Hello,

We are a small firm that builds sample preparation systems to order, usually one at a time for a single analytical laboratory. We need a benchtop labware handler: a robot with a gripper that moves microplates between a store and an orbital shaker, and dips a 96-blade extraction brush into the plate while it shakes. Technicians now do this by hand for hours. We expect to sell 30 a year.

The plates have the ANSI/SLAS footprint, 127.76 x 85.48 mm. The low ones are 31 mm high, the deep-well blocks 41 mm; there is also a rack of sample tubes. The store should hold at least four. Allow 0.5 kg for anything carried and 0.6 kg for anything dipped. A plate should get from any place in the store to the shaker within 30 s. We shake at up to 1,200 rpm, and the robot must be free for other moves meanwhile. The brush is part of the job; the laboratory coats its blades.

The machine may take 600 x 600 mm of bench with its plugs in, and 700 mm of height. Cords and the emergency stop may lie outside that. One person should be able to lift it, so 25 kg at most. It runs on our 24 V, 5 A adapter and takes its orders over RS-232.

It stands open, with people beside it. No moving part may press with more than 150 N, as in IEC 61010-1, and the emergency stop must cut every drive. In a power cut nothing may drop. It also runs overnight alone, so it must notice a missing plate. Expect solvent vapour and daily wiping. No grease or dust may fall into open wells.

We have mills, lathes, saws, a sheet metal shop, welding and printers. Casting, moulding, extrusion, gear cutting, grinding, coating and board assembly come from suppliers nearby.

Kind regards

---

**What is carried, and how hard it may push**

A full deep-well block weighs 95 g + 96 x 2 ml = 0.29 kg, inside the 0.5 kg. I estimate 2.4 kg for the travelling column, 0.7 kg for its arm and 0.6 kg for the gripper. The lift then carries 1.8 kg (18 N) and the long travel moves 4.2 kg. These loads are small. The 150 N limit is the harder one: the drives must be weak enough as well as strong enough.

**Design decisions**

1. **Three straight axes, entering the store from the side.** Stored plates have a shelf close above them, so a gantry reaching down from overhead cannot take them. A turning arm on a post midway between the stations and 299 mm behind them would present the plate at about 27°. The 108 x 146 mm shaker nest, turned to suit, would need 163 mm of width, or the arm a wrist axis. A column travelling along a rear beam keeps every plate square. Travel is 360 mm, lift 320 mm and reach 150 mm; the stations need 144 mm of reach.

2. **A separate dipping head over the shaker.** If the gripper held the brush, the robot would be tied up for the whole extraction. A fixed head with 130 mm of stroke frees it.

3. **Long travel: belt and one 15 mm profile rail.** At full reach, load, gripper and arm tip the column with about 3.3 N m. Over the rail's 15 mm width that is 220 N, against 4.61 kN for each of two blocks. The motor gives 0.42 N m x 1.2/1.7 A over a 6.37 mm pulley radius = 47 N before losses; I count on 30 N running and 38 N peak. Accelerating 4.2 kg at 2 m/s² takes 8.4 N. The belt is set to 40 N a run, so the slack run stays taut. The rail sits against a shoulder on a milled spine, and pleated bellows close the beam.

4. **Lift: a Tr8 x 2 screw.** A belt would let 18 N fall in a power cut unless a brake were added. The screw holds if friction exceeds 2/(π x 7) = 0.09. Its motor is short and limited to 0.6 A: 2π x 0.078 N m / 2 mm x 0.47 efficiency = 115 N at stall. With 18 N of weight it presses with 133 N. A hand caught under the fingertips at full reach bends the 12 x 45 mm mast with 133 N x 349 mm = 46 N m, or about 13 MPa at a row of screw holes; a finger's 69 mm of sideways offset adds about 10 MPa. A screwdriver through the top cap winds the lift up when the power is off.

5. **Reach: a belt and a 9 mm rail on a 6 mm arm plate.** The plate stands on edge, where it is stiff. The motor gives 0.14 N m / 5.09 mm = 27 N before losses, for 1.1 kg. A tray under rail and belt and a cover over them are there to keep grease and belt dust from the wells.

6. **Two fingers on the long walls.** A fork under the plate would need an open floor in every nest, and a bought shaker's nest is closed. A 24-tooth pinion drives two racks: 0.46 N m / 6 mm = 77 N peak, shared by two jaws. A spring adds 10 N a jaw and keeps the plate without current; 4.9 N / (2 x 10 N) asks for a friction of 0.25. Two rubber pads face one, so each bears its share however the fingers bend. At 30 N a jaw the 7075 fingers see 30 x 80 / 100 = 24 MPa at the root. A lift stalled on one fingertip is worse: 133 x 124 / 60 = 275 MPa, at which 6061 would begin to yield.

7. **A brush that hangs still while the wells orbit.** It hangs by two keyholes on two mushroom pins, with its rim 1 mm above the block. The wall clearance is 8.2/2 − 2.5/2 − 1 mm of orbit − 0.4 mm of nest play = 1.4 mm, less the coat. In a deep-well block the blades end 4.7 mm above the well floor; over a low plate the head must stop at the same height, with the rim 11 mm above it. At 0.3 A the head's screw motor would press with up to 143 N, if its screw is as slick as I assume for the lift. It therefore runs at 0.2 A and stalls at 80 N, or at 136 x 0.2/0.3 = 91 N with the slick screw; with 7 N of load that is 87 to 98 N. Its rods run dry in acetal bushes. The brush's blades cut a hand far below 150 N, so a sheet screen, 240 mm high, stands round the shaker on the left, the right and the front. Behind it is open for the held plate; a carried brush passes 5 mm clear of its edges.

8. **A bought shaker** with 1,500 rpm, a parking index, so the gripper finds the plate, and an automatic lock. At 1,500 rpm a 0.3 kg block pulls 0.3 x 0.001 x 157² = 7.4 N; the lock gives 21 N each way.

9. **A store on three slotted posts.** Clamps let the shelves go at any height. The five shelves have 77, 75, 39 and 81 mm above them, and the top one more. The third is for the low plate, which saves height.

10. **Wiring and stop.** An energy chain of 25 mm radius serves the column. Flat cables hang in a loop to the lift, and one rolls on along the reach. The emergency stop has two contacts: one feeds a relay, the other a transistor, and either cuts the motor supply. One switch trips if the jaws close on nothing, and an optical sensor sees the held plate.

**Making thirty a year**

- No moulds or dies: the volume does not carry them.
- Base, panels, deck, shelves, screen and covers: laser-cut aluminium, bent where needed, with holes kept off the bends.
- Spine, mast, carriage, mounts and head arm: milled 6061. A shoulder on the spine and a groove in the mast square the two long rails.
- Plinth, posts and column cover: catalogue sections, sawn and machined.
- Cable parts, back stop and 16 nest corners: printed PA12, which allows odd shapes without tools.
- Racks milled, pinion hobbed; rods ground; bushes turned.
- Bought: rails, motors, belts, shaker, sensors, connectors, emergency stop.

**Building and servicing it**

1. With the bare base open from below, fit beam, head post, platform legs, store and station board; then the feet.
2. Fit the travel rail, motor, belt, chain and carriage; close the beam's ends and front.
3. Build the column on the bench with lift, arm and flat cables. Stand it on the carriage.
4. Add the gripper, tray and covers.
5. Hold the rear panel 100 mm off, plug its leads, and close it. Fit the bellows.
6. Lay the deck with the shaker, hang the head, slide the screen in from the front and screw it down, then home and teach the stations.

For service, the gripper's flat cable has a plug at each end and comes out alone. The arm cover lifts off after three screws.

**Against the brief**

- Bench space and height: met; about 520 x 506 mm with plugs, 620 mm high. The stop stands in front on its cord.
- Mass, 25 kg: met by estimate, 18.5 kg; to be weighed.
- Four stored plates: met, five places, but one takes only the low form. The top one takes the tube rack.
- 0.5 kg carried, 0.6 kg dipped: met by calculation (lift 80 N for 18 N, head 27 N for 7 N); grip on wet walls to be tested. The brush weighs about 0.30 kg, and on a block filled to 2 ml a well it makes 0.59 kg. It must therefore be fetched on an empty or half-filled block.
- 30 s to the shaker: met by calculation for an open plate; not shown for a lidded one, with hardly 1 s to spare: to be timed, and its lid parked nearer if it is late. From the lowest shelf, 170 mm of lift takes 5.7 s, four reach strokes at 200 mm/s 2.9 s and the travel 1.6 s; about 12 s with gripping and starts. That is for an open plate: parking a lid first adds 7 to 17 s, so a lidded one takes up to 12 + 17 = 29 s. At 100 mm/s its eight reach strokes would take 11.5 s instead of 5.8 s, and it could need 35 s.
- 1,200 rpm with the robot free: met, 1,500 rpm.
- 150 N: force to be tested, pressure missed. By calculation the lift presses with 133 N and the head with 87 to 98 N, but both rest on screw friction and on the current limits. The belts give at most 66 N, a jaw that alone meets a hand 77 + 2 x 15 = 107 N, as the spring pulls with about 15 N at full opening and the pinion passes on the other jaw's share. At its full 1 A the lift would press with 192 + 18 = 210 N and the head with 80 / 0.2 + 7 = 407 N or more, so resistors on the controller board cap the lift at 0.6 A and the head at 0.2 A, whatever the program asks. The standard also allows only 50 N/cm²: 133 N needs 2.7 cm², more than a person's fingertip offers under the narrow fingers. Broader ones or a weaker lift must be worked out.
- Stop cuts every drive: met, by two separate switches.
- Nothing drops in a power cut: to be tested with slick screws and wet plates. If the lift slips, its motor needs over 18 N x 2 mm / 2π = 5.7 mN m of detent torque, not ordered yet. The head's screw is steeper than the lift's and would need a friction of 2/(π x 5) = 0.13, so its motor is ordered with at least 5 mN m of detent torque; 7 N x 2 mm / 2π = 2.2 mN m holds the load without friction.
- Missing plate noticed: met by the jaw switch and plate sensor.
- 24 V, 5 A: met, 85 W of 120 W. RS-232: socket and lead are drawn; level converter and commands have to be specified.
- Clean wells: tray and cover fitted, but the head's screw has only its cross plate below; to be tested. So are the nitrile pads in solvent.
- Solvent vapour and wiping: open. Ketones attack nitrile and the stop's polycarbonate, and the beam's vents let vapour and splashes in. The buyer must name the solvents before materials and seals are settled.

Trade-offs I accept: no axis of the robot or the head has an encoder or senses force, so a stalled one must be homed again. Not accepted but open: a stall at a fingertip puts 133 N x 135 mm = 18 N m on the jaw's block, 2.0 kN over its 9 mm rail against 1.86 kN, so the lift's current must come down or the block grow before release. It also puts about 19 N m on the reach's single block and 45 N m on the two blocks of the long travel, which must be checked against their catalogue moments. Also accepted: lids cannot be parked on the lowest shelf, where they would lie below the fingers' range. With the screen, wiping round the shaker takes longer.

Still missed, like the pressure under the fingers, and it holds up the release: the brush's blades are screened from three sides only. They begin 15 mm inside the screen's rear edges, so a hand in the plate's way can still reach them, and so can fingers put in from above. What closes these gaps, or stops the head when a hand is there, has to be worked out; the model doesn't have it.

design.py (build123d, millimetres) builds the pieces and their assembly, and ends with product, the parts list, where each made piece names the folder of its shop programs. Its other words: bodies: what moves as one, the first standing still; joins: how the copies of a body hold; joints: a tree, each at 0 in the pose drawn; after: joints that move first; holds_by: the pair that keeps a setting, or hand, or load; stops: copies that meet at the end of a range; loops: pins that close a linkage; couples: gears, screws, belts and cables; springs: their two ends; cables: drawn only; order: each copy with the way it comes from, and how far; show: about six seconds of the product at work; comes_out: pulls right out; in_place: wound, tied or threaded where it sits; yearly: how many are made in a year; spec: the ratings, loads, sizes and flows of such a product; drives: what moves each axis; tools: tool points with their payload; unit: two parts of one bought reducer or screw; tolerances: datums, sizes and fits that matter, by piece. Part 1 of 5:

FILE: design.py
"""Benchtop labware handler: belt-driven column, screw lift, reach arm with gripper, dipping head, orbital shaker and plate hotel.

x runs along the beam from its middle, y from the rear panel toward the stations, z up from the bench.
Pieces of the column are built about its centre line, those of the gripper about its pinion, those of the head about the shaker's centre.
"""
import math
from functools import cache

from build123d import *


XP, XM, YP, YM, ZP, ZM = (1, 0, 0), (-1, 0, 0), (0, 1, 0), (0, -1, 0), (0, 0, 1), (0, 0, -1)
CUT = Mode.SUBTRACT
ON = (Align.CENTER, Align.CENTER, Align.MIN)
UNDER = (Align.CENTER, Align.CENTER, Align.MAX)


def grid(xs, ys, zs):
    """Every point of a pattern; a single number stands for one row."""
    xs, ys, zs = (v if isinstance(v, (tuple, list)) else (v,) for v in (xs, ys, zs))
    return [(x, y, z) for x in xs for y in ys for z in zs]


def pair(middle, apart):
    return (middle - apart / 2, middle + apart / 2)


def row(middle, pitch, count):
    return [middle + pitch * (k - (count - 1) / 2) for k in range(count)]


def moved(points, way, by):
    return [tuple(p + w * by for p, w in zip(point, way)) for point in points]


# ---- Standard sizes
PITCH = {2: 0.4, 2.5: 0.45, 3: 0.5, 4: 0.7, 5: 0.8}  # ISO 261 coarse
CLEAR = {2: 2.4, 2.5: 2.9, 3: 3.4, 4: 4.5, 5: 5.5}  # ISO 273 medium
CAP_HEAD = {2: 3.8, 3: 5.5, 4: 7, 5: 8.5}  # ISO 4762
BUTTON_HEAD = {3: 5.7, 4: 7.6, 5: 9.5}  # ISO 7380
SUNK_HEAD = 2.24  # ISO 10642, times the thread
KEY = {2: 1.5, 3: 2.5, 4: 3, 5: 4}
WASHER_T = 0.5  # ISO 7089 M3
HEAVY_WASHER = (12, 4.3, 1.6)  # DIN 7349 M4
LEAD_IN = 0.5
PLATE_W, PLATE_L, PLATE_H, LOW_PLATE_H = 85.48, 127.76, 41, 31  # ANSI/SLAS 1 footprint; heights of the deep-well block and of its low form
PLATE_FLANGE_H, PLATE_STEP = 2.41, 1.27  # ANSI/SLAS 3 flange, and how far the walls stand back from it
PLATE_TOP_W, PLATE_TOP_L = PLATE_W - 2 * PLATE_STEP, PLATE_L - 2 * PLATE_STEP
WELL_PITCH, WELL_W, WELL_FLOOR = 9, 8.2, 2  # ANSI/SLAS 4
NEST_W, NEST_L, POCKET_R, POCKET_RAMP = 86.3, 128.6, 2, 1.5
# Miniature profile rails: width, height, waist, hole pitch, counterbore depth
RAILS = {15: (15, 10, 12.6, 40, 4.5), 12: (12, 8, 10, 25, 4.5), 9: (9, 6.5, 7.4, 20, 3.5)}
# Their blocks: top above the seat, gap under it, width, length, steel length, holes along, holes across, thread depth
BLOCKS = {15: (16, 4, 32, 42.1, 26.7, 20, 25, 4), 12: (13, 3, 27, 34.7, 21.7, 15, 20, 3.5), 9: (10, 2, 20, 28.9, 18.9, 10, 15, 3)}
LONG_BLOCK = (10, 2, 20, 39.9, 29.9, 16, 15, 3)  # the long block of size 9
GUIDE_PLAY = 0.1  # of a rail, block or plate in the groove that locates it; it is pushed to one wall as its screws are tightened
# Catalogue slot profiles: module, slot, lip, depth of the slot, screw port
PROFILE_20, PROFILE_25 = (20, 5, 1.8, 6.3, 4.2), (25, 6.5, 2.2, 8, 5)
NEMA = {17: (42.3, 31), 14: (35, 26)}  # flange and hole square
PILOT, PILOT_BORE, MOTOR_THREAD, SHAFT_D, SHAFT_FLAT = 21.95, 22, 4.5, 5, 2
BELT_PITCH, BELT_BACK, BELT_LAND = 2, 0.376, 0.254  # GT2
BELT_WEB, GROOVE_W, GROOVE_DEPTH, GROOVE_OVER = BELT_BACK + BELT_LAND, 1.5, 0.75, 0.4
BELT_TOOTH = [(0.216, 0.706), (0.481, 0.471), (0.68, 0)]
DSUB = {9: (30.8, 25, 16.4), 15: (39.2, 33.3, 24.7)}  # IEC 60807-3: flange, screw spacing, shell
DSUB_W, DSUB_H, DSUB_HOOD_T = 12.5, 6, 14.8
SWITCH_L, SWITCH_W, SWITCH_T, SWITCH_HOLES = 25, 8, 5.5, (9, 21)  # it senses aluminium up to 1 from its face; each gap is 0.5
GROMMET_HOLE, GROMMET_BORE, GROMMET_FLANGE, GROMMET_BARB = 16, 12.7, (18.5, 1.5), (0.4, 2)  # the leads' plugs pass it
RIBBON_W, RIBBON_T = 8, 0.9  # flexing flat cable of up to 8 cores at 1 mm pitch
BOARD_T = 1.6

# ---- Pose and travel
COLUMN_X = 17
X_TRAVEL, Z_TRAVEL, Y_TRAVEL, W_TRAVEL = 360, 320, 150, 130
Z_BELOW, W_ABOVE = 50, 18  # travel left under the lift and over the head
GRIP_RANGE = (-2, 9)  # the pads close to 78.6 and open to 100.6, clear of a lid
STATION_Y, SHAKER_X, HOTEL_X = 328, -145, 166

# ---- Base and beam
FOOT_D, FOOT_H, FOOT_SEAT = 25, 20, 5.6
BASE_T = 6
BASE_Z = FOOT_H + BASE_T
BASE_REAR_W, BASE_X, BASE_Y, BASE_STEP_Y = 480, (-258, 256), (-4, 460), 90
BASE_WINDOWS = [((-190, -100), (215, 310)), ((-25, 65), (120, 370)), ((115, 215), (120, 370))]
FEET_X = (-228, 0, 228)
FEET, BASE_HOLES = grid(FEET_X, (26, 395), FOOT_H), grid(FEET_X, 10, BASE_Z)
BEAM_L, BEAM_D, BEAM_Z = 500, 80, (50, 150)
END_CAP_T, WALL_T = 6, 3
SPINE_L = BEAM_L - 2 * END_CAP_T
PLINTH_Y = 45  # middle of the 25 x 50 slot profile under the beam
PLINTH_PORTS = pair(PLINTH_Y, PROFILE_25[0])
FLOOR_T = 6
FLOOR_Z = (BASE_Z + PROFILE_25[0], BASE_Z + PROFILE_25[0] + FLOOR_T)
WEB_Y, FLANGE_Y, FLANGE_Z, SHOULDER_H = (46, 52), 27, (101, 109), 3
RIB_X, RIB_W, STUB_X, STUB_H, POCKET_CORNER = (-190, -130, 20, 100), 12, 190, 9, 7.5
SPINE_SCREWS, FLOOR_SCREWS = grid((*RIB_X, STUB_X), PLINTH_PORTS[0], FOOT_H), grid((-190, 50, 190), PLINTH_PORTS[1], FOOT_H)
WEB_SCREWS = grid((-160, -75, 55, 165, 225), sum(WEB_Y) / 2, FLOOR_Z[0])
VENT_W, FLOOR_VENT, WALL_VENT = 6, (row(-30, 24, 7), 16, 18), (row(-30, 12, 17), 111, 16)  # places along x, y or z, length
LEDGE, LEDGE_Z = 8, 128
WALL_SCREW_X, WALL_SCREW_Z = (-205, 0, 205), (sum(FLOOR_Z) / 2, LEDGE_Z)
END_SCREWS = [(-32, WALL_SCREW_Z[0]), (32, WALL_SCREW_Z[0]), (0, 105), (-33, LEDGE_Z), (33, LEDGE_Z)]  # across from the beam's middle, height
X_BUFFER_AT, LONG_BUFFER, SHORT_BUFFER = (18, LEDGE_Z), (6, 14), (8, 5)
WINDOW = [(178, 65), (233, 65), (233, 115), (182, 115), (182, 100), (178, 100)]
STATION_SOCKET = (-179, 86)
RIBBON_CLAMP = (STATION_SOCKET[0], 130, FOOT_H - 3.5)
UPRIGHT_SOCKETS, SUPPLY_SOCKET = [(x, 83.3) for x in (186, 203, 220)], (214, 107.2)
# The stop button stands on the bench at the operator's side, on a cord that runs under the base
STOP_AT, STOP_BOX, STOP_GLAND, STOP_CORD_Z = (190, 540), (68, 68, 53), (20, 22), 18
STOP_COLLAR, STOP_STEM, STOP_HEAD, STOP_TRAVEL = (29, 10), (20, 18), (40, 14), 4
BELLOWS_FOLDS, BELLOWS_Z = 30, (LEDGE_Z + LEDGE / 2, 148)
CONTROLLER_X, CONTROLLER_Z, CONTROLLER_Y = (-110, 50), (57.5, 118), 8
CONTROLLER_POSTS = [(-72, 99), (-39, 62), (24, 113), (24, 68)]
SUPPORT_AT, SUPPORT_D = (-104, 73), 8  # it backs the controller's free end, behind the fuse and the stations' plug
IO_X, IO_Z, IO_STANDOFF = (140, 242), (58.5, 118), 30
IO_Y = WEB_Y[0] - IO_STANDOFF
IO_POSTS = [(x, z) for x in (146, 237) for z in (63, 96)]
# Middles of the plugs on the boards, from each board's origin
CONTROLLER_PLUGS = {"supply": (8, 11), "link": (5.5, 42), "column": (69, 7), "x motor": (112, 7), "x home": (127, 7), "stations": (146, 7)}
IO_PLUGS = {"supply": (8.5, 48), "link": (4.6, 21)}
JUNCTION_PLUGS = {"column": (27, 14.5), "z home": (14.2, 4.5), "z motor": (24.7, 4.5), "arm": (38.5, 2.9), "gripper": (41, 7.5)}
STATION_PLUGS = {"ribbon": (21, 13), "w motor": (50, 19), "w home": (63, 19), "shaker": (78, 19), "shelf": (93, 19)}
PLUG_H, SMALL_PLUG_H = 9, 6
HARNESS_WAY = (-42, 26, 12)  # x, width, height of the web's window, which the harness's plug passes
HARNESS_D, HARNESS_Z, P_CLIP_X, P_CLIP_W, P_CLIP_T, P_CLIP_TAB = 7, 62.5, -68, 8, 1, 9  # a clip on the web keeps the pull on the service loop out of the chain
HARNESS_Y = WEB_Y[0] - P_CLIP_T - HARNESS_D / 2
P_CLIP_HOLE = [(P_CLIP_X, WEB_Y[0], HARNESS_Z + P_CLIP_TAB)]

# ---- X drive
X_RAIL_L, X_RAIL_Y, X_BLOCKS = 480, 37, (-22, 22)
X_PULLEY_X, X_PULLEY_Z, X_TEETH, X_BELT_W, X_BELT_Y = 221, 79, 20, 9, 59
X_IDLER_W = 13
SLIDE_X, SLIDE_H, SLIDE_T, SLIDE_SLOT = (122, 231), 24, 6, 8
SLIDE_SCREWS = grid(131, WEB_Y[0] - SLIDE_T, pair(X_PULLEY_Z, 11))  # beside the connector board, where a key reaches them
CARRIAGE_Z = FLANGE_Z[1] + BLOCKS[15][0]
WING_L, WING_Y, WING_T = 100, (17.5, 66), 6
NECK_W, NECK_Y, NECK_Z = 56, (4, 76), (132.5, 155)
X_BLOCK_HOLES = [p for x in X_BLOCKS for p in grid(pair(x, BLOCKS[15][5]), pair(X_RAIL_Y, BLOCKS[15][6]), CARRIAGE_Z)]
HEAD_SINK = 3.5
WING_SCREWS = moved([p for p in X_BLOCK_HOLES if abs(p[0]) > NECK_W / 2], ZP, WING_T)
NECK_SCREWS = [(x, y, NECK_Z[1]) for x, y, _ in X_BLOCK_HOLES if abs(x) < NECK_W / 2]
BRACKET_L, BRACKET_Y = 36, (54, 65)
BRACKET_Z = X_PULLEY_Z + X_TEETH * BELT_PITCH / (2 * math.pi) + BELT_BACK
BRACKET_SCREWS = grid(pair(0, 22), X_BELT_Y, NECK_Z[1])
BRACKET_TOE, BRACKET_TOE_T, CLAMP_T = 72, 5, 4
X_CLAMP_SCREWS = grid(pair(0, 16), 68.5, BRACKET_Z + BRACKET_TOE_T)
CHAIN_W, CHAIN_R, CHAIN_END_X = 10, 25, (-18, 2)  # so far left that the chain's bend stays clear of the idler and of the bracket
CHAIN_END_L, CHAIN_X = CHAIN_END_X[1] - CHAIN_END_X[0], sum(CHAIN_END_X) / 2
CHAIN_Y, CHAIN_SEAT_Z = BRACKET_Y[1] + CHAIN_W / 2, FLOOR_Z[1] + 2 * CHAIN_R
CHAIN_SCREW_X, FIXED_CHAIN_X = pair(0, 12), -13
CABLE_WAY = (-23.5, 61.5, 9)  # x, y, width of the open notch that the harness is laid into
X_SWITCH_X = -220  # the carriage's wing passes it; washers set the gap

# ---- Column
COLUMN_W, COLUMN_Y, COLUMN_WALL, COLUMN_TOP, TOP_CAP_T = 60, (4, 54), 2, 616, 4
COLUMN_MID = sum(COLUMN_Y) / 2
SLEEVE_T, SLEEVE_TOP = 1.5, 240
SLEEVE_X = (-COLUMN_W / 2 - SLEEVE_T, COLUMN_W / 2 + SLEEVE_T + 0.8)  # room for the bends' scatter and the paint
MAST_X, MAST_Y, MAST_BOTTOM, MAST_GROOVE = (-28, -16), (7, 52), 135, 2
MAST_SCREWS = grid(MAST_X[0], (13, 42), (140.5, 150))
Z_RAIL_X, Z_RAIL_L, Z_RAIL_MID = MAST_X[1] - MAST_GROOVE, 398, 406
SCREW_X, SCREW_D, SCREW_LEAD = 6.3, 8, 2
MOUNT_Z, HOLDER_Z, MOUNT_X = (196, 206), (606, COLUMN_TOP), 27.5
MOUNT_Y = pair(COLUMN_MID, 44)
MOUNT_SCREWS = grid(MAST_X[0], pair(COLUMN_MID, 19), (sum(MOUNT_Z) / 2, sum(HOLDER_Z) / 2))
MOTOR_SINK = 4
BEARING_D, BEARING_W, BEARING_SEAT, JOURNAL_D = 16, 5, 6, 5  # 625; the journal is turned inside the thread's root, so the nut runs on over it
WIND_HOLE, WIND_SLOT = 6, (1, 1.5)  # a screwdriver winds the lift up through the top cap when the power is off
Z_BUFFER_AT = (-2, 47)
TOP_CAP_SCREWS = grid(21, pair(COLUMN_MID, 28), COLUMN_TOP + TOP_CAP_T)
COVER_SCREWS = grid(-22, COLUMN_Y[1], (190, 345, 455, 565))
SLEEVE_SCREWS = grid(SLEEVE_X[0], 45, (170, 225))
SLOT_X, SLOT_TOP, LEAD_WINDOW = (-6.5, 5.3), 608, ((-16, 27.5), 184)
Z_SWITCH_AT, Z_SWITCH_LIFT = (47.5, 597), 5  # the arm's flank passes it
JUNCTION_X, JUNCTION_Y, JUNCTION_NOTCH, JUNCTION_STANDOFF = (-26, 26), (56.5, 76), (-17, 65.5), 5
JUNCTION_Z = NECK_Z[1] + JUNCTION_STANDOFF
JUNCTION_POSTS = grid(pair(0, 44), 71, NECK_Z[1])
HOOD_Y, HOOD_TOP, HOOD_WALL = 79, 187, 2
# The lift's two flat cables hang in a loop beside the nut block, from a bar on the mast
LOOP_X, BAR_Y, BAR_Z, BAR_FOOT, MOUNT_NOTCH = 23, (8.4, 13.4), (395, 405), (4, 7.8, 32), (9, 48)
BAR_SCREWS = grid(MAST_X[1] + BAR_FOOT[0], sum(BAR_Y) / 2, pair(sum(BAR_Z) / 2, 22))
CABLE_CLAMP, CABLE_CLAMP_GAP, CABLE_CLAMP_HOLES = (21, 5, 4), 1.5, (-7, -13.5)  # its holes are measured from the middle of the cable

# ---- Lift and reach
LIFT_Z = 296
Z_BLOCKS = pair(LIFT_Z, 35)
ARM_T = 6
ARM_X = (Z_RAIL_X + BLOCKS[12][0], Z_RAIL_X + BLOCKS[12][0] + ARM_T)
ARM_Z, ARM_Y = pair(LIFT_Z, 70), (14, 253)
NUT_Z, NUT_FLANGE, NUT_FLANGE_T, NUT_BARREL, NUT_L, NUT_CIRCLE = LIFT_Z - 1, 22, 3.5, 10.2, 15, 16
NUT_BLOCK_X, NUT_BLOCK_W, NUT_BLOCK_TOP, NUT_BLOCK_SINK = 18, 30, LIFT_Z + 31, 6
NUT_WING_T, NUT_WING_X = 6, 27  # it backs the flat cables under their clamp
NUT_SCREWS = [(SCREW_X + dx * NUT_CIRCLE / 2, COLUMN_MID + dy * NUT_CIRCLE / 2, NUT_Z) for dx, dy in ((0, -1), (0, 1), (1, 0))]
ARM_SCREWS, NUT_BLOCK_SCREWS = (grid(x, pair(COLUMN_MID, BLOCKS[12][6]), pair(z, BLOCKS[12][5])) for x, z in zip((ARM_X[1], NUT_BLOCK_X), Z_BLOCKS))
ARM_SINK = 1
Y_RAIL_L, Y_RAIL_MID, Y_RAIL_Z, Y_BLOCK_Y = 190, 158, 272, 83
Y_PULLEY_Y, Y_PULLEY_Z, Y_TEETH, Y_BELT_W, Y_BELT_X = (72.5, 246.5), 300, 16, 6, 14
Y_IDLER_W = 9
Y_SWITCH_AT, Y_SWITCH_LIFT = (88, 287), 4  # the hanger's horn passes it
HANGER_X = (ARM_X[1] + LONG_BLOCK[0], 26)
HANGER_REAR, HANGER_HORN, HANGER_BEAK = 62.5, (80, 89), (96, 291.5)
HANGER_TOP = Y_PULLEY_Z - Y_TEETH * BELT_PITCH / (2 * math.pi) - BELT_BACK
HANGER_SCREWS = grid(HANGER_X[1], pair(Y_BLOCK_Y, LONG_BLOCK[5]), pair(Y_RAIL_Z, LONG_BLOCK[6]))
Y_CLAMP_SCREW, Y_CLAMP_T = [(21.5, sum(HANGER_HORN) / 2, HANGER_TOP)], 3
Y_BUFFERS = [(ARM_X[1], HANGER_REAR - LONG_BUFFER[0] / 2, Y_RAIL_Z), (ARM_X[1], HANGER_BEAK[0] + Y_TRAVEL + LONG_BUFFER[0] / 2, 289)]
# The gripper's flat cable rolls on edge under the arm's cover, between a clamp on the arm and one on the hanger's post
LANE_Z, ARM_CLAMP_Y, CABLE_POST_X, CABLE_POST_W, LEAD_SLOT = 325, 146, (20, 24), 8.5, (124, 310, 12, 7)
# A guide holds both flat cables in their bend onto the arm, and sheathes them through the column's slot
GUIDE_GAP, GUIDE_WALL, GUIDE_HEEL, GUIDE_WING_X, GUIDE_END_Y, GUIDE_Z = 2 * RIBBON_T + 0.1, 1.2, 3.1, 16, 78, (316.2, 330.7)
GUIDE_SCREWS = grid(ARM_X[1], (60, 74), 318.5)
# A tray under rail and belt, and a cover over them, keep grease and belt dust out of the wells
GUARD_T, GUARD_Y, GUARD_SCREW_Y = 1, (56, ARM_Y[1]), (108, 168, 228)
TRAY_X, TRAY_Z, TRAY_LEGS, TRAY_SCREW_Z, TRAY_SLOT = (ARM_X[0] - GUARD_T, 20), 255, (13, 5.5), 264.5, (21, (254, 261.5))
ARM_COVER_X, ARM_COVER_Z = (ARM_X[0] - 2, 32), (258, ARM_Z[1] + GUARD_T)
TRAY_SCREWS, ARM_COVER_SCREWS = grid(TRAY_X[0], GUARD_SCREW_Y, TRAY_SCREW_Z), grid(sum(ARM_X) / 2, GUARD_SCREW_Y, ARM_COVER_Z[1])

# ---- Gripper
GRIP_Y, GRIP_Z, GRIP_W, GRIP_D, GRIP_T = 93, 157, 114, 22, 8  # z is the underside of the gripper's body
GRIP_NOSE_W, GRIP_NOSE_Y, GRIP_RAIL_L, GRIP_RAIL_X, GRIP_BLOCK_X = 30, 18.2, 42, 32, 28.5
BACK_STOP_T, BACK_STOP_DROP = 4, 1  # its tongue lies lower than the low plate's top, so it goes wherever that plate goes
RAIL_GROOVE, HANGER_GROOVE = 1, 1.5  # depths; they square the rails and the body to the arm
GEAR_MODULE, GEAR_TEETH, BACKLASH = 0.5, 24, 0.04
GEAR_R = GEAR_MODULE * GEAR_TEETH / 2
RACK_T, RACK_BASE, RACK_TIP, RACK_GAPS, RACK_LIP = 3.5, (19.5, 39.5), -13.4, 16, (1.5, 2)
JAW_Z = RAIL_GROOVE - BLOCKS[9][0]
RACK_Z = JAW_Z - RACK_T
PINION_Z, PINION_FACE, PINION_HUB, PINION_L, PINION_BORE, PINION_SCREW_Z = RACK_Z - 1, 5, 10, 12, 4, 8.5
FINGER_T, FINGER_W, FINGER_L, PAD_T, PAD_L, PAD_SQUEEZE = 6, 10, 135, 2, 20, 0.15
FINGER_TAPER_Y, FINGER_TIP, FINGER_LEAD = 35, 6, (2, 5)
FINGER_X = PLATE_TOP_W / 2 + PAD_T - PAD_SQUEEZE
FINGER_Z = RACK_Z - FINGER_T
HELD_Y, HELD_Z = 91, FINGER_Z - 13  # the plate in the fingers, which pass over the shaker's corners and under the shelves' clamps
PADS_Y = (pair(HELD_Y, 56), (HELD_Y,))  # two pads face one, so each bears its share however the fingers bend
JAW_HOLES = grid(pair(GRIP_BLOCK_X, BLOCKS[9][5]), pair(0, BLOCKS[9][6]), FINGER_Z)
DOWEL_D, DOWEL_FIT, JAW_DOWEL_L, JAW_DOWEL_X = 3, 0.02, 8, (22.5, 36)
# A tension spring draws the fingers together with 10 N, and keeps the plate when the motor has no current
ANCHOR_X, ANCHOR_D, ANCHOR_L, ANCHOR_STUD, SPRING_Z = 47, 4, 11, 5, FINGER_Z - 7.5
SPRING_WIRE, SPRING_D, SPRING_COILS, SPRING_FREE, SPRING_L = 0.9, 8.5, 46, 55, 2 * ANCHOR_X - ANCHOR_D
GEARBOX_D, GEARBOX_L, GEARBOX_PILOT, GRIP_MOTOR_L = 22, 28, 12, 38
GEARBOX_SCREWS = grid(pair(0, 13), pair(0, 13), 0)
BODY_SCREWS, BODY_SINK = grid(sum(HANGER_X) / 2, pair(0, 14), 0), RAIL_GROOVE + 3.2
STOP_PIN_L = 12
STOP_PINS = grid([-GRIP_BLOCK_X - travel - way * (BLOCKS[9][3] + DOWEL_D) / 2 for travel, way in zip(GRIP_RANGE, (-1, 1))], -8, GRIP_T)
JAW_SWITCH_AT, JAW_SWITCH = (-17.5, 7.4, GRIP_T), (4, 0.5, 22, 0.5)  # thread, pitch, length, gap; the left block trips it when the jaws close on nothing
SPLITTER, SPLITTER_AT, SPLITTER_SCREW_Y = (12, 14, 12), (-28, -4, GRIP_T), -3.8
SENSOR_L, SENSOR_D, SENSOR_H, SENSOR_HOLES, SENSOR_SCREW_Y = 21, 11, 12, pair(0, 12), -2.5
SENSOR_Y = 17.5  # under the back stop, it sees the end of the plate or lid in the fingers
SOCKET_X, SOCKET_Z, SOCKET_HOLDER, SOCKET_WALL = -27, 247, (27, 14), 2.5
M8_BODY, M8_FLATS, M8_NUT_T = (10, 10), 9, 3  # IEC 61076-2-104, mounted from the rear
# The socket's wires pass the hanger's slot to a coupling on its outer face, where the flat cable plugs in
HANGER_SLOT, COUPLING_Y, COUPLING, COUPLING_PLUG = (11, (182, 242)), 90, (4, 13.2, 9.5), (3.2, 11.8, 6)
COUPLING_X, COUPLING_DEPTH, SADDLE_T, SADDLE_H = HANGER_X[1] + COUPLING[0] / 2, 3.5, 6, 7
SOCKET_SCREWS = grid(HANGER_X[1], pair(COUPLING_Y, 19), SOCKET_Z)

# ---- Platform and shaker
DECK_X, DECK_Y, DECK_Z, DECK_T = (-260, -42), (182, 460), 152.5, 3
LEG, LEG_X, LEG_Y = 14, (-247, -55), (195.5, 448)
LEGS = [(x, y) for x in LEG_X for y in LEG_Y] + [(x, STATION_Y - 50) for x in pair(SHAKER_X, 122)]  # the last two stand beside the shaker's screws
LEG_H = DECK_Z - DECK_T - BASE_Z
SHEET_T, BEND_R = 1.5, 1.5
SKIRT_X, SKIRT_Z, SKIRT_SCREW_Z = (-257, -44), (BASE_Z + 2, DECK_Z - DECK_T - 1), (45, 120)
SKIRT_Y = (LEG_Y[0] - LEG / 2 - SHEET_T, LEG_Y[1] + LEG / 2 + SHEET_T)
SHAKER_CASE, SHAKER_NEST, SHAKER_Z, ORBIT = (100, 140), (108, 146), (39, 61, 72), 1  # heights: case, nest floor, corners; it parks with its cranks along x, where the blades are thin
SHAKER_NOTCH, DISH_R, SHAKER_CRANKS = (54, 88), 100, [(-30, -45), (30, -45), (0, 50)]
CORNER_SCREWS, CORNER_SCREW_HEAD = [*grid(pair(0, 99), pair(0, 104), SHAKER_Z[2]), *grid(pair(0, 78), pair(0, 137.6), SHAKER_Z[2])], (3.6, 1)
RATING_PLATE = ((-24, 4), (6.5, 20.5), 1)  # x, z, depth of its recess
# The shaker's far right corner is the sprung jaw of its plate lock: it shuts as the shaker starts and opens as it parks
LOCK_WAY, LOCK_TRAVEL, LOCK_AT, LOCK_PIN, LOCK_BAR, LOCK_BAR_Z = (-math.sqrt(0.5), -math.sqrt(0.5), 0), 2, (47.5, 66.5), 4, (30, 8, 3), 54
LOCK_CORNER = [(notch / 2, nest) for notch, nest in zip(SHAKER_NOTCH, SHAKER_NEST)]
SHAKER_SCREWS = grid(pair(SHAKER_X, 70), pair(STATION_Y, 100), DECK_Z - DECK_T)
DECK_CABLE_HOLE = (SHAKER_X + 40, STATION_Y + 97)
STATION_BOARD, STATION_BOARD_AT, STATION_STANDOFF = (108, 26), (SHAKER_X - STATION_PLUGS["ribbon"][0], 340), 5  # its plugs lie at the skirt's open side
STATION_HOLES = [(4.5, 4.5), (STATION_BOARD[0] - 4.5, 4.5), (4.5, STATION_BOARD[1] - 4.5), (STATION_BOARD[0] - 4.5, STATION_BOARD[1] - 4.5)]

# ---- Head
POST_W, POST_Y, POST_WALL, POST_TOP = 50, (83, 108), 3, 442
POST_SCREW_X, POST_FOOT, POST_SCREW_Z = pair(0, 26), (46, 25, 45), (8, 31)
POST_CABLE_D, POST_CABLE_Z, KEY_HOLE_D = 12.5, (90, 420), 8
BRACE_L, BRACE_T, BRACE_H, BRACE_SCREW_X = 80, 12, 20, pair(0, 66)  # it ties the post to the deck
POST_FOOT_SCREWS = grid(pair(0, 12), POST_Y[0] - POST_FOOT[1] / 2, FOOT_H)
HEAD_W, HEAD_Y, HEAD_Z, HEAD_FLOOR, HEAD_TOP = 46, (-23, 25), 398, 5, 542
HEAD_POCKET = (30, (35, 70), 36)
HEAD_SCREW_X, HEAD_SCREW_Z, HEAD_STANDOFF = pair(0, 34), (446, 536), 45
HOUSING_SCREWS = grid(pair(0, 26), HEAD_Y[1] - SHEET_T, (410, 434))
W_SWITCH_AT, W_SWITCH_STANDOFF = (-4, 526), 14  # the switch senses the lead screw's tip across 0.5
CROSS_T, UPPER_CROSS, LOWER_CROSS, LOWER_Z = 4, (120, 24, 42), (110, 26, 46), 350
ROD_D, ROD_PLAY, ROD_X, ROD_TOP = 5, 0.1, pair(0, 96), 527
ROD_L, ROD_CHAMFER, ROD_THREAD, ROD_SINK = ROD_TOP - LOWER_Z - CROSS_T, 0.3, 7.5, 1.8
BUSH_BODY, BUSH_D, BUSH_PRESS, BUSH_SPIGOT = (10, 17), 8, 0.08, 8
BUSH_RELIEF = (ROD_D + 0.1, 11)  # the bore is reamed wider where the press fit closes it by 0.08
CLIP_GROOVE, CLIP_SLOT, CLIP_D, CLIP_T, CLIP_MOUTH = 7, 1.1, 14, 0.9, 5.85  # DIN 6799
W_SCREW_D, W_SCREW_TOP, W_MOTOR_L, NOSE_D, NOSE_Z = 6, 510, 34, 16, 382
FLANGE_BLOCK, FLANGE_SCREW_X = (28, 12, 6), pair(0, 19)
HEAD_BUFFER, HEAD_BUFFERS = (6, HEAD_Z - LOWER_Z - 2 * CROSS_T - W_ABOVE, CROSS_T), grid(0, pair(0, 25), HEAD_Z - CROSS_T)
PIN_THREAD, PIN_RELIEF, PIN_COLLAR, PIN_NECK, PIN_HEAD = (4, 4), (3, 1.1), (8, 2.5), (3, 3.5), (7.5, 1.5)
PIN_CHAMFER, PIN_POINT, PINS_Y = 0.6, 1.5, pair(0, 36)  # two in line keep the brush from turning
# A screen round the brush's path; the opened fingers pass between its walls, and a carried brush passes behind their edges
SCREEN_X, SCREEN_Y, SCREEN_Z = pair(0, 139), (113.5, -66), (DECK_Z + 4, DECK_Z + 244)
SCREEN_FOOT, SCREEN_SCREWS = (16, 15), grid(pair(0, 154), (-40, 60), DECK_Z + SHEET_T)

# ---- Hotel
PROFILE, PROFILE_LIP = PROFILE_20[0], PROFILE_20[2]
HOTEL_POSTS = [(243, 268), (243, 421), (93, 421)]
HOTEL_TOP, HOTEL_TOP_T = 497, 2
SHELVES, SHELF_T = (76, 156, 234, 276, 360), 3
SHELF_X, SHELF_Y, SHELF_WING = (84, 232.5), (256.5, 431), (103.5, 283)
CLAMP_H, CLAMP_FACE, CLAMP_ARM, CLAMP_REACH = 19, 5, 8, 8
CLAMP_SCREW_X = -14.5
CLAMP_TURNS = [(0, 0, 0), (180, 0, 0), (0, 0, 180)]  # on the near, the far right and the far left post
SHELF_HOLES = [(x + CLAMP_SCREW_X * (-1 if turn[2] else 1), y) for (x, y), turn in zip(HOTEL_POSTS, CLAMP_TURNS)]
LOCATOR_LEG, LOCATOR_WALL, LOCATOR_H, LOCATOR_RAMP, LOCATOR_SCREW, PEG_D, PEG_AT = 12, 7, 5, 1, 4.6, 2.8, (2.6, -8.5)
LID_STEP, LID_STEP_Z = 4.2, 3  # a step in the locators parks a lid on any free nest
NEST_CORNERS = [(HOTEL_X + sx * NEST_W / 2, STATION_Y + sy * NEST_L / 2, sx, sy, turn) for sx, sy, turn in ((1, 1, 0), (-1, 1, 90), (-1, -1, 180), (1, -1, 270))]
ADAPTER, ADAPTER_POCKET, ADAPTER_SCREW_Y = (94, 134, 6), 4, pair(0, 80)
SHELF_SENSOR_AT, SHELF_SENSOR_TURN, SHELF_SENSOR_LIFT = (113, 405), 225, 10
LID_W, LID_L, LID_R, LID_H, HOLDER_H, HOLDER_SKIN = 94, 135, 3, 8, 13, 2.5
LID_RECESS, LID_DEPTH, HOLDER_DEPTH = (83.5, 125.8), 4.5, 2.5  # the recess fits the block's top
BRUSH_GAP = 1  # while the shaker runs, the brush hangs still on the head with its rim this far above a block, and the wells orbit round its blades
KEY_SLOT, KEY_EYE, KEY_SLIDE, KEY_SEAT = 4.5, 9.5, 10, (7.8, 1.7)  # an eye at each end, so either way round will do
COMB_T, COMB_L, COMB_BACK, COMB_NOTCH, BLADE_W, BLADE_L = 0.5, 106, 7.8, (70, 4.5), 2.5, 38
COMBS, COMB_POCKET, PRESSURE_T = 8, (9 * WELL_PITCH - COMB_T, 112), 3  # the stack is drawn against the pocket's left wall
COMB_X = row(0, WELL_PITCH, COMBS)
TIE_X, TIE_Y, TIE_Z, TIE_L, TIE_WAY = COMB_X[-1] + COMB_T / 2 + PRESSURE_T, pair(0, 86), HOLDER_H - HOLDER_SKIN - COMB_BACK / 2, 80, 6


# ---- Features
def aim(point, way):
    """The place at a point whose -z looks along way."""
    return Location(Plane(origin=point, z_dir=tuple(-w for w in way)))


def place(point, x_dir, z_dir):
    return Location(Plane(origin=point, x_dir=x_dir, z_dir=z_dir))


def slab(xs, ys, zs, mode=Mode.ADD):
    with Locations((sum(xs) / 2, sum(ys) / 2, sum(zs) / 2)):
        Box(abs(xs[1] - xs[0]), abs(ys[1] - ys[0]), abs(zs[1] - zs[0]), mode=mode)


def drilled(points, way, d, depth):
    with Locations(*[aim(p, way) for p in points]):
        Cylinder(d / 2, depth, align=UNDER, mode=CUT)


def countersunk(points, way, d):
    with Locations(*[aim(p, way) for p in points]):
        Cone(0, d / 2, d / 2, align=UNDER, mode=CUT)


def tapped(points, way, m, depth, blind=True):
    """A thread at its major diameter; a blind one is drilled three pitches deeper and ends in the drill's point."""
    drilled(points, way, m, depth)
    if blind:
        core, deep = m - PITCH[m], depth + 3 * PITCH[m]
        drilled(points, way, core, deep)
        with Locations(*[aim(p, way) for p in moved(points, way, deep)]):
            Cone(0, core / 2, 0.3 * core, align=UNDER, mode=CUT)


def clearance(points, way, m, depth, counterbore=0, sunk=None):
    """A clearance hole; sunk is how far a countersunk head lies under the face."""
    drilled(points, way, CLEAR[m], depth)
    if counterbore:
        drilled(points, way, math.ceil(CAP_HEAD[m] + 0.2), counterbore)
    if sunk is not None:
        countersunk(points, way, SUNK_HEAD * m + 2 * sunk)


def seat(points, way, d, depth):
    """A reamed or bored seat with its lead-in."""
    drilled(points, way, d, depth)
    countersunk(points, way, d + 2 * LEAD_IN)


def rail_holes(size, length):
    return row(0, RAILS[size][3], int((length - 10) // RAILS[size][3]) + 1)


def motor_holes(size):
    return pair(0, NEMA[size][1])


X_RAIL_HOLES = grid(rail_holes(15, X_RAIL_L), X_RAIL_Y, FLANGE_Z[1])
Z_RAIL_HOLES = grid(Z_RAIL_X, COLUMN_MID, [Z_RAIL_MID + s for s in rail_holes(12, Z_RAIL_L)])
Y_RAIL_HOLES = grid(ARM_X[1], [Y_RAIL_MID + s for s in rail_holes(9, Y_RAIL_L)], Y_RAIL_Z)
GRIP_RAIL_HOLES = grid([side * GRIP_RAIL_X + s for side in (-1, 1) for s in rail_holes(9, GRIP_RAIL_L)], 0, RAIL_GROOVE)
X_MOTOR_SCREWS = grid(pair(-X_PULLEY_X, NEMA[17][1]), WEB_Y[1], pair(X_PULLEY_Z, NEMA[17][1]))
Z_MOTOR_SCREWS = grid(pair(SCREW_X, NEMA[17][1]), pair(COLUMN_MID, NEMA[17][1]), MOUNT_Z[1])
Y_MOTOR_SCREWS = grid(ARM_X[1], pair(Y_PULLEY_Y[0], NEMA[14][1]), pair(Y_PULLEY_Z, NEMA[14][1]))
W_MOTOR_SCREWS = grid(motor_holes(17), motor_holes(17), HEAD_Z - CROSS_T)
X_SWITCH_HOLES = grid([X_SWITCH_X + s for s in SWITCH_HOLES], WALL_T + LEDGE, LEDGE_Z)
Z_SWITCH_HOLES = grid(MAST_X[1], Z_SWITCH_AT[0], [Z_SWITCH_AT[1] - s for s in SWITCH_HOLES])
Y_SWITCH_HOLES = grid(ARM_X[1], [Y_SWITCH_AT[0] + s for s in SWITCH_HOLES], Y_SWITCH_AT[1])
W_SWITCH_HOLES = grid([W_SWITCH_AT[0] + s for s in SWITCH_HOLES], HEAD_Y[1], W_SWITCH_AT[1])
FIXED_CHAIN_HOLES, MOVING_CHAIN_HOLES = (grid([middle + x for x in CHAIN_SCREW_X], CHAIN_Y, z) for middle, z in ((FIXED_CHAIN_X, FLOOR_Z[1]), (CHAIN_X, CHAIN_SEAT_Z)))
# The cable clamps: on the mast's bar, the nut block, the arm and the hanger
CABLE_CLAMPS = [place((LOOP_X, sum(BAR_Y) / 2, BAR_Z[1]), XP, ZP), place((LOOP_X, COLUMN_MID + NUT_BLOCK_W / 2, Z_BLOCKS[1]), XP, YP),
                place((ARM_X[1], ARM_CLAMP_Y, LANE_Z), ZP, XP), place((CABLE_POST_X[1], HANGER_REAR + CABLE_POST_W / 2, LANE_Z), ZP, XP)]
CLAMP_HOLES = [[tuple((clamp * Pos(x, 0, 0)).position) for x in CABLE_CLAMP_HOLES] for clamp in CABLE_CLAMPS]
SENSOR_SCREWS = grid(SENSOR_HOLES, SENSOR_Y + SENSOR_SCREW_Y, 0)
SPLITTER_SCREW = moved([SPLITTER_AT], YP, SPLITTER_SCREW_Y)
SHELF_SENSOR = Pos(*SHELF_SENSOR_AT, SHELVES[0] + SHELF_SENSOR_LIFT) * Rot(0, 0, SHELF_SENSOR_TURN)
SHELF_SENSOR_HOLES = [tuple((SHELF_SENSOR * Pos(s, SENSOR_SCREW_Y, 0)).position)[:2] for s in SENSOR_HOLES]
STATION_POSTS = [(STATION_BOARD_AT[0] + u, STATION_BOARD_AT[1] + v, BASE_Z) for u, v in STATION_HOLES]
BRACE_SCREWS = grid(BRACE_SCREW_X, POST_Y[0] - BRACE_T / 2, DECK_Z)
LOCATOR_HOLES = [(x + sx * LOCATOR_SCREW, y + sy * LOCATOR_SCREW) for x, y, sx, sy, _ in NEST_CORNERS]
PEG_HOLES = [(x + sx * a, y + sy * b) for x, y, sx, sy, _ in NEST_CORNERS for a, b in (PEG_AT, PEG_AT[::-1])]
X_GROOVES = (Plane.XY.offset(-BELT_WEB), row(0, BELT_PITCH, 19), (-X_BELT_W / 2 - 2, X_BELT_W / 2 + GROOVE_OVER))
Y_GROOVES = (Plane((Y_BELT_X - Y_CLAMP_SCREW[0][0], 0, BELT_WEB), YP, ZM), row(-1, BELT_PITCH, 5), (-Y_BELT_W / 2 - 2, Y_BELT_W / 2 + GROOVE_OVER))
POST_SCREWS = [grid(POST_SCREW_X, POST_Y[0] + POST_WALL, zs) for zs in ([BASE_Z + s for s in POST_SCREW_Z], [HEAD_Z + s for s in POST_SCREW_Z], DECK_Z - DECK_T - BRACE_H / 2)]


# ---- Base and beam
def make_base_plate():
    half = BASE_REAR_W / 2
    with BuildPart() as base:
        with BuildSketch(Plane.XY.offset(FOOT_H)) as outline:
            Polygon((-half, BASE_Y[0]), (half, BASE_Y[0]), (half, BASE_STEP_Y), (BASE_X[1], BASE_STEP_Y + 40), (BASE_X[1], BASE_Y[1]),
                    (BASE_X[0], BASE_Y[1]), (BASE_X[0], BASE_STEP_Y + 40), (-half, BASE_STEP_Y), align=None)
            fillet(outline.vertices(), 3)
            for xs, ys in BASE_WINDOWS:
                with Locations((sum(xs) / 2, sum(ys) / 2)):
                    RectangleRounded(xs[1] - xs[0], ys[1] - ys[0], 12, mode=CUT)
        extrude(amount=BASE_T)
        tapped(FEET, ZP, 5, BASE_T, blind=False)
        tapped(STATION_POSTS + BASE_HOLES, ZM, 3, BASE_T, blind=False)
        clearance(SPINE_SCREWS + FLOOR_SCREWS + [(x, y, FOOT_H) for x, y in HOTEL_POSTS] + [(SHAKER_X + x, STATION_Y + y, z) for x, y, z in POST_FOOT_SCREWS], ZP, 5, BASE_T)
        clearance([(x, y, FOOT_H) for x, y in LEGS], ZP, 4, BASE_T)
    return base.part


def profile_section(profile, cells=1):
    """A catalogue slot profile of one or two square cells, about its middle."""
    module, slot, lip, deep, _ = profile
    h, under, shift = module / 2, module / 2 - lip, (cells - 1) * module / 2
    half = [(h, -slot / 2), (under, -slot / 2), (under, -1.1 * slot), (h - deep + 0.6 * slot, -1.1 * slot), (h - deep, -slot / 2)]
    groove = half + [(x, -y) for x, y in half[::-1]]
    side = [(h, 1 - h), *groove, (h, h - 1)]
    end = [(x + shift, y) for x, y in side]
    flank = [(shift + h - 1, h), *[(centre - y, x) for centre in row(0, module, cells)[::-1] for x, y in groove], (1 - shift - h, h)]
    return end + flank + [(-x, -y) for x, y in end + flank]


def plinth_section():
    """The outline, the hollow between the two cells and their screw ports, as (y, z)."""
    module, _, lip, _, _ = PROFILE_25
    z, high = BASE_Z + module / 2, module / 2 - lip
    hollow = [(3, -high), (3, -7), (7, -2.5), (7, 2.5), (3, 7), (3, high)]
    shapes = profile_section(PROFILE_25, 2), hollow + [(-u, -v) for u, v in hollow]
    return *([(PLINTH_Y + u, z + v) for u, v in shape] for shape in shapes), [(y, z) for y in PLINTH_PORTS]


def make_beam_plinth():  # 25 x 50 slot profile of the 25 series
    outline, hollow, ports = plinth_section()
    with BuildPart() as plinth:
        with BuildSketch(Plane.YZ):
            Polygon(*outline, align=None)
            Polygon(*hollow, align=None, mode=CUT)
            with Locations(*ports):
                Circle(PROFILE_25[4] / 2, mode=CUT)
        extrude(amount=SPINE_L / 2, both=True)
        clearance(moved(SPINE_SCREWS + FLOOR_SCREWS, ZP, BASE_T), ZP, 5, PROFILE_25[0])
    return plinth.part


def make_beam_floor():
    xs, y, length = FLOOR_VENT
    with BuildPart() as floor:
        with BuildSketch(Plane.XY.offset(FLOOR_Z[0])):
            with Locations((0, BEAM_D / 2)):
                Rectangle(SPINE_L, BEAM_D - 2 * WALL_T)
            with Locations(*[(x, y) for x in xs]):
                SlotOverall(length, VENT_W, mode=CUT)  # air for the motor drivers
        extrude(amount=FLOOR_T)
        clearance([(x, y, FLOOR_Z[0]) for x, y, _ in SPINE_SCREWS], ZP, 5, FLOOR_T)
        clearance(WEB_SCREWS, ZP, 3, FLOOR_T, sunk=0.1)
        tapped([(x, y, FLOOR_Z[0]) for x, y, _ in FLOOR_SCREWS], ZP, 5, FLOOR_T, blind=False)
        tapped(FIXED_CHAIN_HOLES, ZM, 3, FLOOR_T, blind=False)
        tapped(grid(WALL_SCREW_X, WALL_T, WALL_SCREW_Z[0]), YP, 3, 6.5)
        tapped(grid(WALL_SCREW_X, BEAM_D - WALL_T, WALL_SCREW_Z[0]), YM, 3, 6.5)
        for side, way in ((-1, XP), (1, XM)):
            tapped([(side * SPINE_L / 2, BEAM_D / 2 + y, z) for y, z in END_SCREWS[:2]], way, 3, 8)
    return floor.part


def make_beam_spine():  # flat bar 55 x 25, pocketed to a web, ribs and the rail's flange
    web, low, top, (way_x, way_w, way_h) = WEB_Y[1] - WEB_Y[0], FLOOR_Z[1], FLANGE_Z[1] + SHOULDER_H, HARNESS_WAY
    edges = [-SPINE_L, *(x for rib in RIB_X for x in pair(rib, RIB_W)), SPINE_L]
    with BuildPart() as spine:
        slab(pair(0, SPINE_L), (FLANGE_Y, WEB_Y[1]), (low, top))
        slab(pair(0, SPINE_L), (X_RAIL_Y - RAILS[15][0] / 2, WEB_Y[1]), (FLANGE_Z[1], top), mode=CUT)  # the rail's seat and shoulder
        with BuildSketch(Plane.XZ.offset(-FLANGE_Y)):
            for x0, x1 in zip(edges[::2], edges[1::2]):
                with Locations(((x0 + x1) / 2, low)):
                    RectangleRounded(x1 - x0, 2 * (FLANGE_Z[0] - low), POCKET_CORNER)
            with Locations((STUB_X, low)):
                RectangleRounded(RIB_W, 2 * STUB_H, 2, mode=CUT)  # a low rib under the idler's slide
        extrude(amount=FLANGE_Y - WEB_Y[0], mode=CUT)
        slab(pair(way_x, way_w), WEB_Y, (low, low + way_h), mode=CUT)
        tapped([(x, y, low) for x, y, _ in SPINE_SCREWS if x != STUB_X], ZP, 5, 10)
        tapped([(STUB_X, PLINTH_PORTS[0], low)], ZP, 5, STUB_H, blind=False)
        tapped(moved(WEB_SCREWS, ZP, FLOOR_T), ZP, 3, 7.5)
        tapped([p for p in X_RAIL_HOLES if p[0] not in RIB_X], ZM, 3, FLANGE_Z[1] - FLANGE_Z[0] + POCKET_CORNER / 2, blind=False)
        tapped([p for p in X_RAIL_HOLES if p[0] in RIB_X], ZM, 3, FLANGE_Z[1] - FLANGE_Z[0])
        for side, way in ((-1, XP), (1, XM)):
            tapped([(side * SPINE_L / 2, BEAM_D / 2 + END_SCREWS[2][0], END_SCREWS[2][1])], way, 3, 8)
        seat([(-X_PULLEY_X, WEB_Y[0], X_PULLEY_Z)], YP, PILOT_BORE, web)  # NEMA 17 pilot
        clearance(X_MOTOR_SCREWS, YM, 3, web)
        drilled([(X_PULLEY_X, WEB_Y[1], X_PULLEY_Z)], YM, 14, web)  # room for the idler's axle to shift
        tapped(moved(SLIDE_SCREWS, YP, SLIDE_T) + [(x, WEB_Y[0], z) for x, z in IO_POSTS] + P_CLIP_HOLE, YP, 3, web, blind=False)
    return spine.part


def make_end_cap():
    with BuildPart() as cap:
        with BuildSketch(Plane.YZ):
            with Locations((0, sum(BEAM_Z) / 2)):
                RectangleRounded(BEAM_D, BEAM_Z[1] - BEAM_Z[0], 1)
        extrude(amount=-END_CAP_T)
        clearance([(-END_CAP_T, y, z) for y, z in END_SCREWS], XP, 3, END_CAP_T)
        tapped([(0, *X_BUFFER_AT)], XM, 3, END_CAP_T, blind=False)
    return cap.part


def make_front_wall():
    xs, z, length = WALL_VENT
    with BuildPart() as wall:
        slab(pair(0, SPINE_L - 0.6), (BEAM_D - WALL_T, BEAM_D), BEAM_Z)
        with BuildSketch(Plane.XZ.offset(-BEAM_D)):
            with Locations(*[(x, z) for x in xs]):
                SlotOverall(length, VENT_W, rotation=90)  # the warm air leaves here
        extrude(amount=WALL_T, mode=CUT)
        clearance(grid(WALL_SCREW_X, BEAM_D, WALL_SCREW_Z), YM, 3, WALL_T, sunk=0)
    return wall.part


def make_rear_panel():
    x, z = STATION_SOCKET
    with BuildPart() as panel:
        slab(pair(0, SPINE_L - 0.6), (0, WALL_T), BEAM_Z)
        with BuildSketch(Plane.XZ) as windows:
            Polygon(*WINDOW, align=None)
            fillet(windows.vertices(), 1.5)
            with Locations((x, z)):
                RectangleRounded(11.4, DSUB[15][2] + 2, 2)  # cut-out for a DA-15 socket
        extrude(amount=-WALL_T, mode=CUT)
        clearance(grid(WALL_SCREW_X, 0, WALL_SCREW_Z), YP, 3, WALL_T, sunk=0)
        drilled([(x, 0, z) for x, z in CONTROLLER_POSTS], YP, 4.2, WALL_T)  # for clinch standoffs
        tapped(grid(x, 0, pair(z, DSUB[15][1])), YP, 3, WALL_T, blind=False)
    return panel.part


def make_ledge():  # as long as the spine; it carries the bellows and the walls' upper screws
    with BuildPart() as ledge:
        Box(SPINE_L, LEDGE, LEDGE)
        tapped(grid([*WALL_SCREW_X, *(p[0] for p in X_SWITCH_HOLES)], LEDGE / 2, 0), YM, 3, LEDGE, blind=False)
        tapped([(-SPINE_L / 2, 0, 0)], XP, 3, 8)
        tapped([(SPINE_L / 2, 0, 0)], XM, 3, 8)
    return ledge.part

def belt_grooves(plane, along, across):
    """Grooves for the belt's teeth, cut down from the plane; they lie along its x and end at across[1] in its y."""
    with BuildSketch() as grooves:
        with Locations(*[(x, sum(across) / 2) for x in along]):
            SlotOverall(across[1] - across[0], GROOVE_W, rotation=90)
    extrude(plane * grooves.sketch, amount=GROOVE_DEPTH, dir=-plane.z_dir, mode=CUT)


def make_x_belt_clamp(grooved=True):
    """Toothed plate under the X belt's upper run; the origin is on the belt's back."""
    edge, toe = X_BELT_W / 2, BRACKET_TOE - X_BELT_Y
    with BuildPart() as clamp:
        slab(pair(0, BRACKET_L), (-edge, toe), (-BELT_WEB - CLAMP_T, -BELT_WEB))
        slab(pair(0, BRACKET_L), (edge + GROOVE_OVER + 0.1, toe), (-BELT_WEB, 0))
        if grooved:
            belt_grooves(*X_GROOVES)
        tapped([(x, y - X_BELT_Y, 0) for x, y, _ in X_CLAMP_SCREWS], ZM, 3, BELT_WEB + CLAMP_T, blind=False)
    return clamp.part


def make_y_belt_clamp(grooved=True):
    """Toothed plate over the Y belt's lower run; the origin is on its screw, level with the belt's back."""
    length, (x0, x1) = HANGER_HORN[1] - HANGER_HORN[0], (x - Y_CLAMP_SCREW[0][0] for x in HANGER_X)
    with BuildPart() as clamp:
        slab((x0, x1), pair(0, length), (BELT_WEB, BELT_WEB + Y_CLAMP_T))
        slab((x0 + Y_BELT_W + GROOVE_OVER + 0.1, x1), pair(0, length), (0, BELT_WEB))
        if grooved:
            belt_grooves(*Y_GROOVES)
        clearance([(0, 0, 0)], ZP, 3, BELT_WEB + Y_CLAMP_T)
    return clamp.part


def make_idler_slide():  # tensions the X belt
    with BuildPart() as slide:
        with BuildSketch(Plane.XZ.offset(-WEB_Y[0])):
            with Locations((sum(SLIDE_X) / 2, X_PULLEY_Z)):
                RectangleRounded(SLIDE_X[1] - SLIDE_X[0], SLIDE_H, 3)
            with Locations(*[(x, z) for x, _, z in SLIDE_SCREWS]):
                SlotOverall(SLIDE_SLOT, CLEAR[3], mode=CUT)
        extrude(amount=SLIDE_T)
        tapped([(X_PULLEY_X, WEB_Y[0], X_PULLEY_Z)], YM, 5, SLIDE_T, blind=False)
    return slide.part


# ---- Column
def make_x_carriage():
    top, (way_x, way_y, way_w) = NECK_Z[1], CABLE_WAY
    with BuildPart() as carriage:
        slab(pair(0, WING_L), WING_Y, (CARRIAGE_Z, CARRIAGE_Z + WING_T))
        slab(pair(0, NECK_W), WING_Y, (CARRIAGE_Z, top))
        slab(pair(0, NECK_W), NECK_Y, NECK_Z)
        slab((-NECK_W / 2, MAST_X[1]), (NECK_Y[0], MAST_Y[1]), (MAST_BOTTOM, top), mode=CUT)  # the mast's three seating faces
        drilled([(MAST_X[1] - 2.5, MAST_Y[1], top)], ZM, 7, top - MAST_BOTTOM)  # corner relief
        clearance(WING_SCREWS, ZM, 3, WING_T, counterbore=HEAD_SINK)
        clearance(NECK_SCREWS + BRACKET_SCREWS, ZM, 3, top - CARRIAGE_Z, counterbore=HEAD_SINK)
        with BuildSketch(Plane.XY.offset(CARRIAGE_Z + WING_T)):  # the harness's notch opens to the side in the neck
            with Locations((way_x - way_w / 2, way_y)):
                SlotCenterToCenter(way_w, way_w)
        extrude(amount=top - CARRIAGE_Z, mode=CUT)
        with BuildSketch(Plane.XY.offset(CARRIAGE_Z)):  # and to the front in the wing
            with Locations((way_x, way_y + way_w / 2)):
                SlotCenterToCenter(way_w, way_w, rotation=90)
        extrude(amount=NECK_Z[0] - CARRIAGE_Z, mode=CUT)
        tapped(JUNCTION_POSTS, ZM, 3, 8)
        tapped(moved(MAST_SCREWS, XP, MAST_X[1] - MAST_X[0]), XP, 4, 10)
    return carriage.part


def make_belt_bracket():
    toe = BRACKET_Z + BRACKET_TOE_T
    with BuildPart() as bracket:
        slab(pair(0, BRACKET_L), BRACKET_Y, (BRACKET_Z, CARRIAGE_Z))
        slab(pair(0, BRACKET_L), (BRACKET_Y[0], BRACKET_TOE), (BRACKET_Z, toe))
        slab(CHAIN_END_X, pair(CHAIN_Y, CHAIN_W), (BRACKET_Z, CHAIN_SEAT_Z))  # the chain's moving end lies on it, level like the fixed one
        tapped([(x, y, CARRIAGE_Z) for x, y, _ in BRACKET_SCREWS], ZM, 3, 10)
        clearance(X_CLAMP_SCREWS[1:], ZM, 3, BRACKET_TOE_T)
        clearance([(*X_CLAMP_SCREWS[0][:2], CHAIN_SEAT_Z)], ZM, 3, CHAIN_SEAT_Z - BRACKET_Z, counterbore=CHAIN_SEAT_Z - toe)
        tapped(MOVING_CHAIN_HOLES, ZM, 3, 6)
    return bracket.part


def make_mast():  # the column's spine
    thick = MAST_X[1] - MAST_X[0]
    with BuildPart() as mast:
        slab(MAST_X, MAST_Y, (MAST_BOTTOM, COLUMN_TOP))
        slab((Z_RAIL_X, MAST_X[1]), pair(COLUMN_MID, RAILS[12][0] + 0.2), (MAST_BOTTOM, COLUMN_TOP), mode=CUT)  # rail seat
        tapped(Z_RAIL_HOLES, XM, 3, thick - MAST_GROOVE, blind=False)
        tapped(Z_SWITCH_HOLES + [(MAST_X[1], y, z) for _, y, z in SLEEVE_SCREWS + BAR_SCREWS], XM, 3, thick, blind=False)
        clearance(MAST_SCREWS + MOUNT_SCREWS, XP, 4, thick, sunk=0)
        tapped(moved(COVER_SCREWS, YM, COLUMN_WALL), YM, 3, 8)
    return mast.part


def shelf_of_mast(zs):
    """A plate that stands out from the mast, with the threads for its two screws."""
    with BuildSketch(Plane.XY.offset(zs[0])) as outline:
        with Locations(((MAST_X[1] + MOUNT_X) / 2, COLUMN_MID)):
            Rectangle(MOUNT_X - MAST_X[1], MOUNT_Y[1] - MOUNT_Y[0])
        fillet(outline.vertices().group_by(Axis.X)[-1], 3)
    extrude(Plane.XY.offset(zs[0]) * outline.sketch_local, amount=zs[1] - zs[0], dir=ZP)
    tapped([(MAST_X[1], y, z) for _, y, z in MOUNT_SCREWS if zs[0] < z < zs[1]], XP, 4, 9.5)


def make_motor_mount():
    thick = MOUNT_Z[1] - MOUNT_Z[0]
    with BuildPart() as mount:
        shelf_of_mast(MOUNT_Z)
        seat([(SCREW_X, COLUMN_MID, MOUNT_Z[0])], ZP, PILOT_BORE, thick)  # NEMA 17 pilot
        clearance(Z_MOTOR_SCREWS, ZM, 3, thick, counterbore=MOTOR_SINK)
        tapped([(*Z_BUFFER_AT, MOUNT_Z[1])], ZM, 3, thick, blind=False)
        with BuildSketch(Plane.XY.offset(MOUNT_Z[0])):
            with Locations(MOUNT_NOTCH):
                RectangleRounded(COLUMN_W, 10, 3.5, align=(Align.MIN, Align.MIN))  # way for the lift's flat cables
            with Locations((MAST_X[1], MOUNT_Y[1])):
                RegularPolygon(4, 4)  # way for the home switch's lead
        extrude(amount=thick, mode=CUT)
    return mount.part


def make_bearing_holder():
    thick = HOLDER_Z[1] - HOLDER_Z[0]
    with BuildPart() as holder:
        shelf_of_mast(HOLDER_Z)
        drilled([(SCREW_X, COLUMN_MID, HOLDER_Z[1])], ZM, 13.5, thick)
        seat([(SCREW_X, COLUMN_MID, HOLDER_Z[1])], ZM, BEARING_D, BEARING_SEAT)
        tapped(moved(TOP_CAP_SCREWS, ZM, TOP_CAP_T) + [(*Z_BUFFER_AT, HOLDER_Z[1])], ZM, 3, thick, blind=False)
    return holder.part


def make_cable_bar():  # the lift's flat cables rise behind it and hang from its top
    foot, wide, high = BAR_FOOT
    with BuildPart() as bar:
        slab((MAST_X[1], MOUNT_X), BAR_Y, BAR_Z)
        slab((MAST_X[1], MAST_X[1] + foot), pair(sum(BAR_Y) / 2, wide), pair(sum(BAR_Z) / 2, high))
        fillet(bar.edges().filter_by(Axis.Y).filter_by(lambda e: e.center().X == MAST_X[1] + foot and BAR_Z[0] <= e.center().Z <= BAR_Z[1]), 2)
        clearance(BAR_SCREWS, XM, 3, foot)
        drilled(CLAMP_HOLES[0], ZM, 1.7, BAR_Z[1] - BAR_Z[0])
    return bar.part


def make_cable_clamp():  # its toe squeezes two layers of flat cable; the origin is under their middle
    (length, width, high), toe = CABLE_CLAMP, RIBBON_W / 2
    with BuildPart() as clamp:
        with BuildSketch():
            with Locations((toe - length / 2, 0)):
                RectangleRounded(length, width, 1)
        extrude(amount=high)
        slab(pair(0, RIBBON_W + 0.6), pair(0, width), (0, CABLE_CLAMP_GAP), mode=CUT)
        clearance(grid(CABLE_CLAMP_HOLES, 0, high), ZM, 2, high)
    return clamp.part
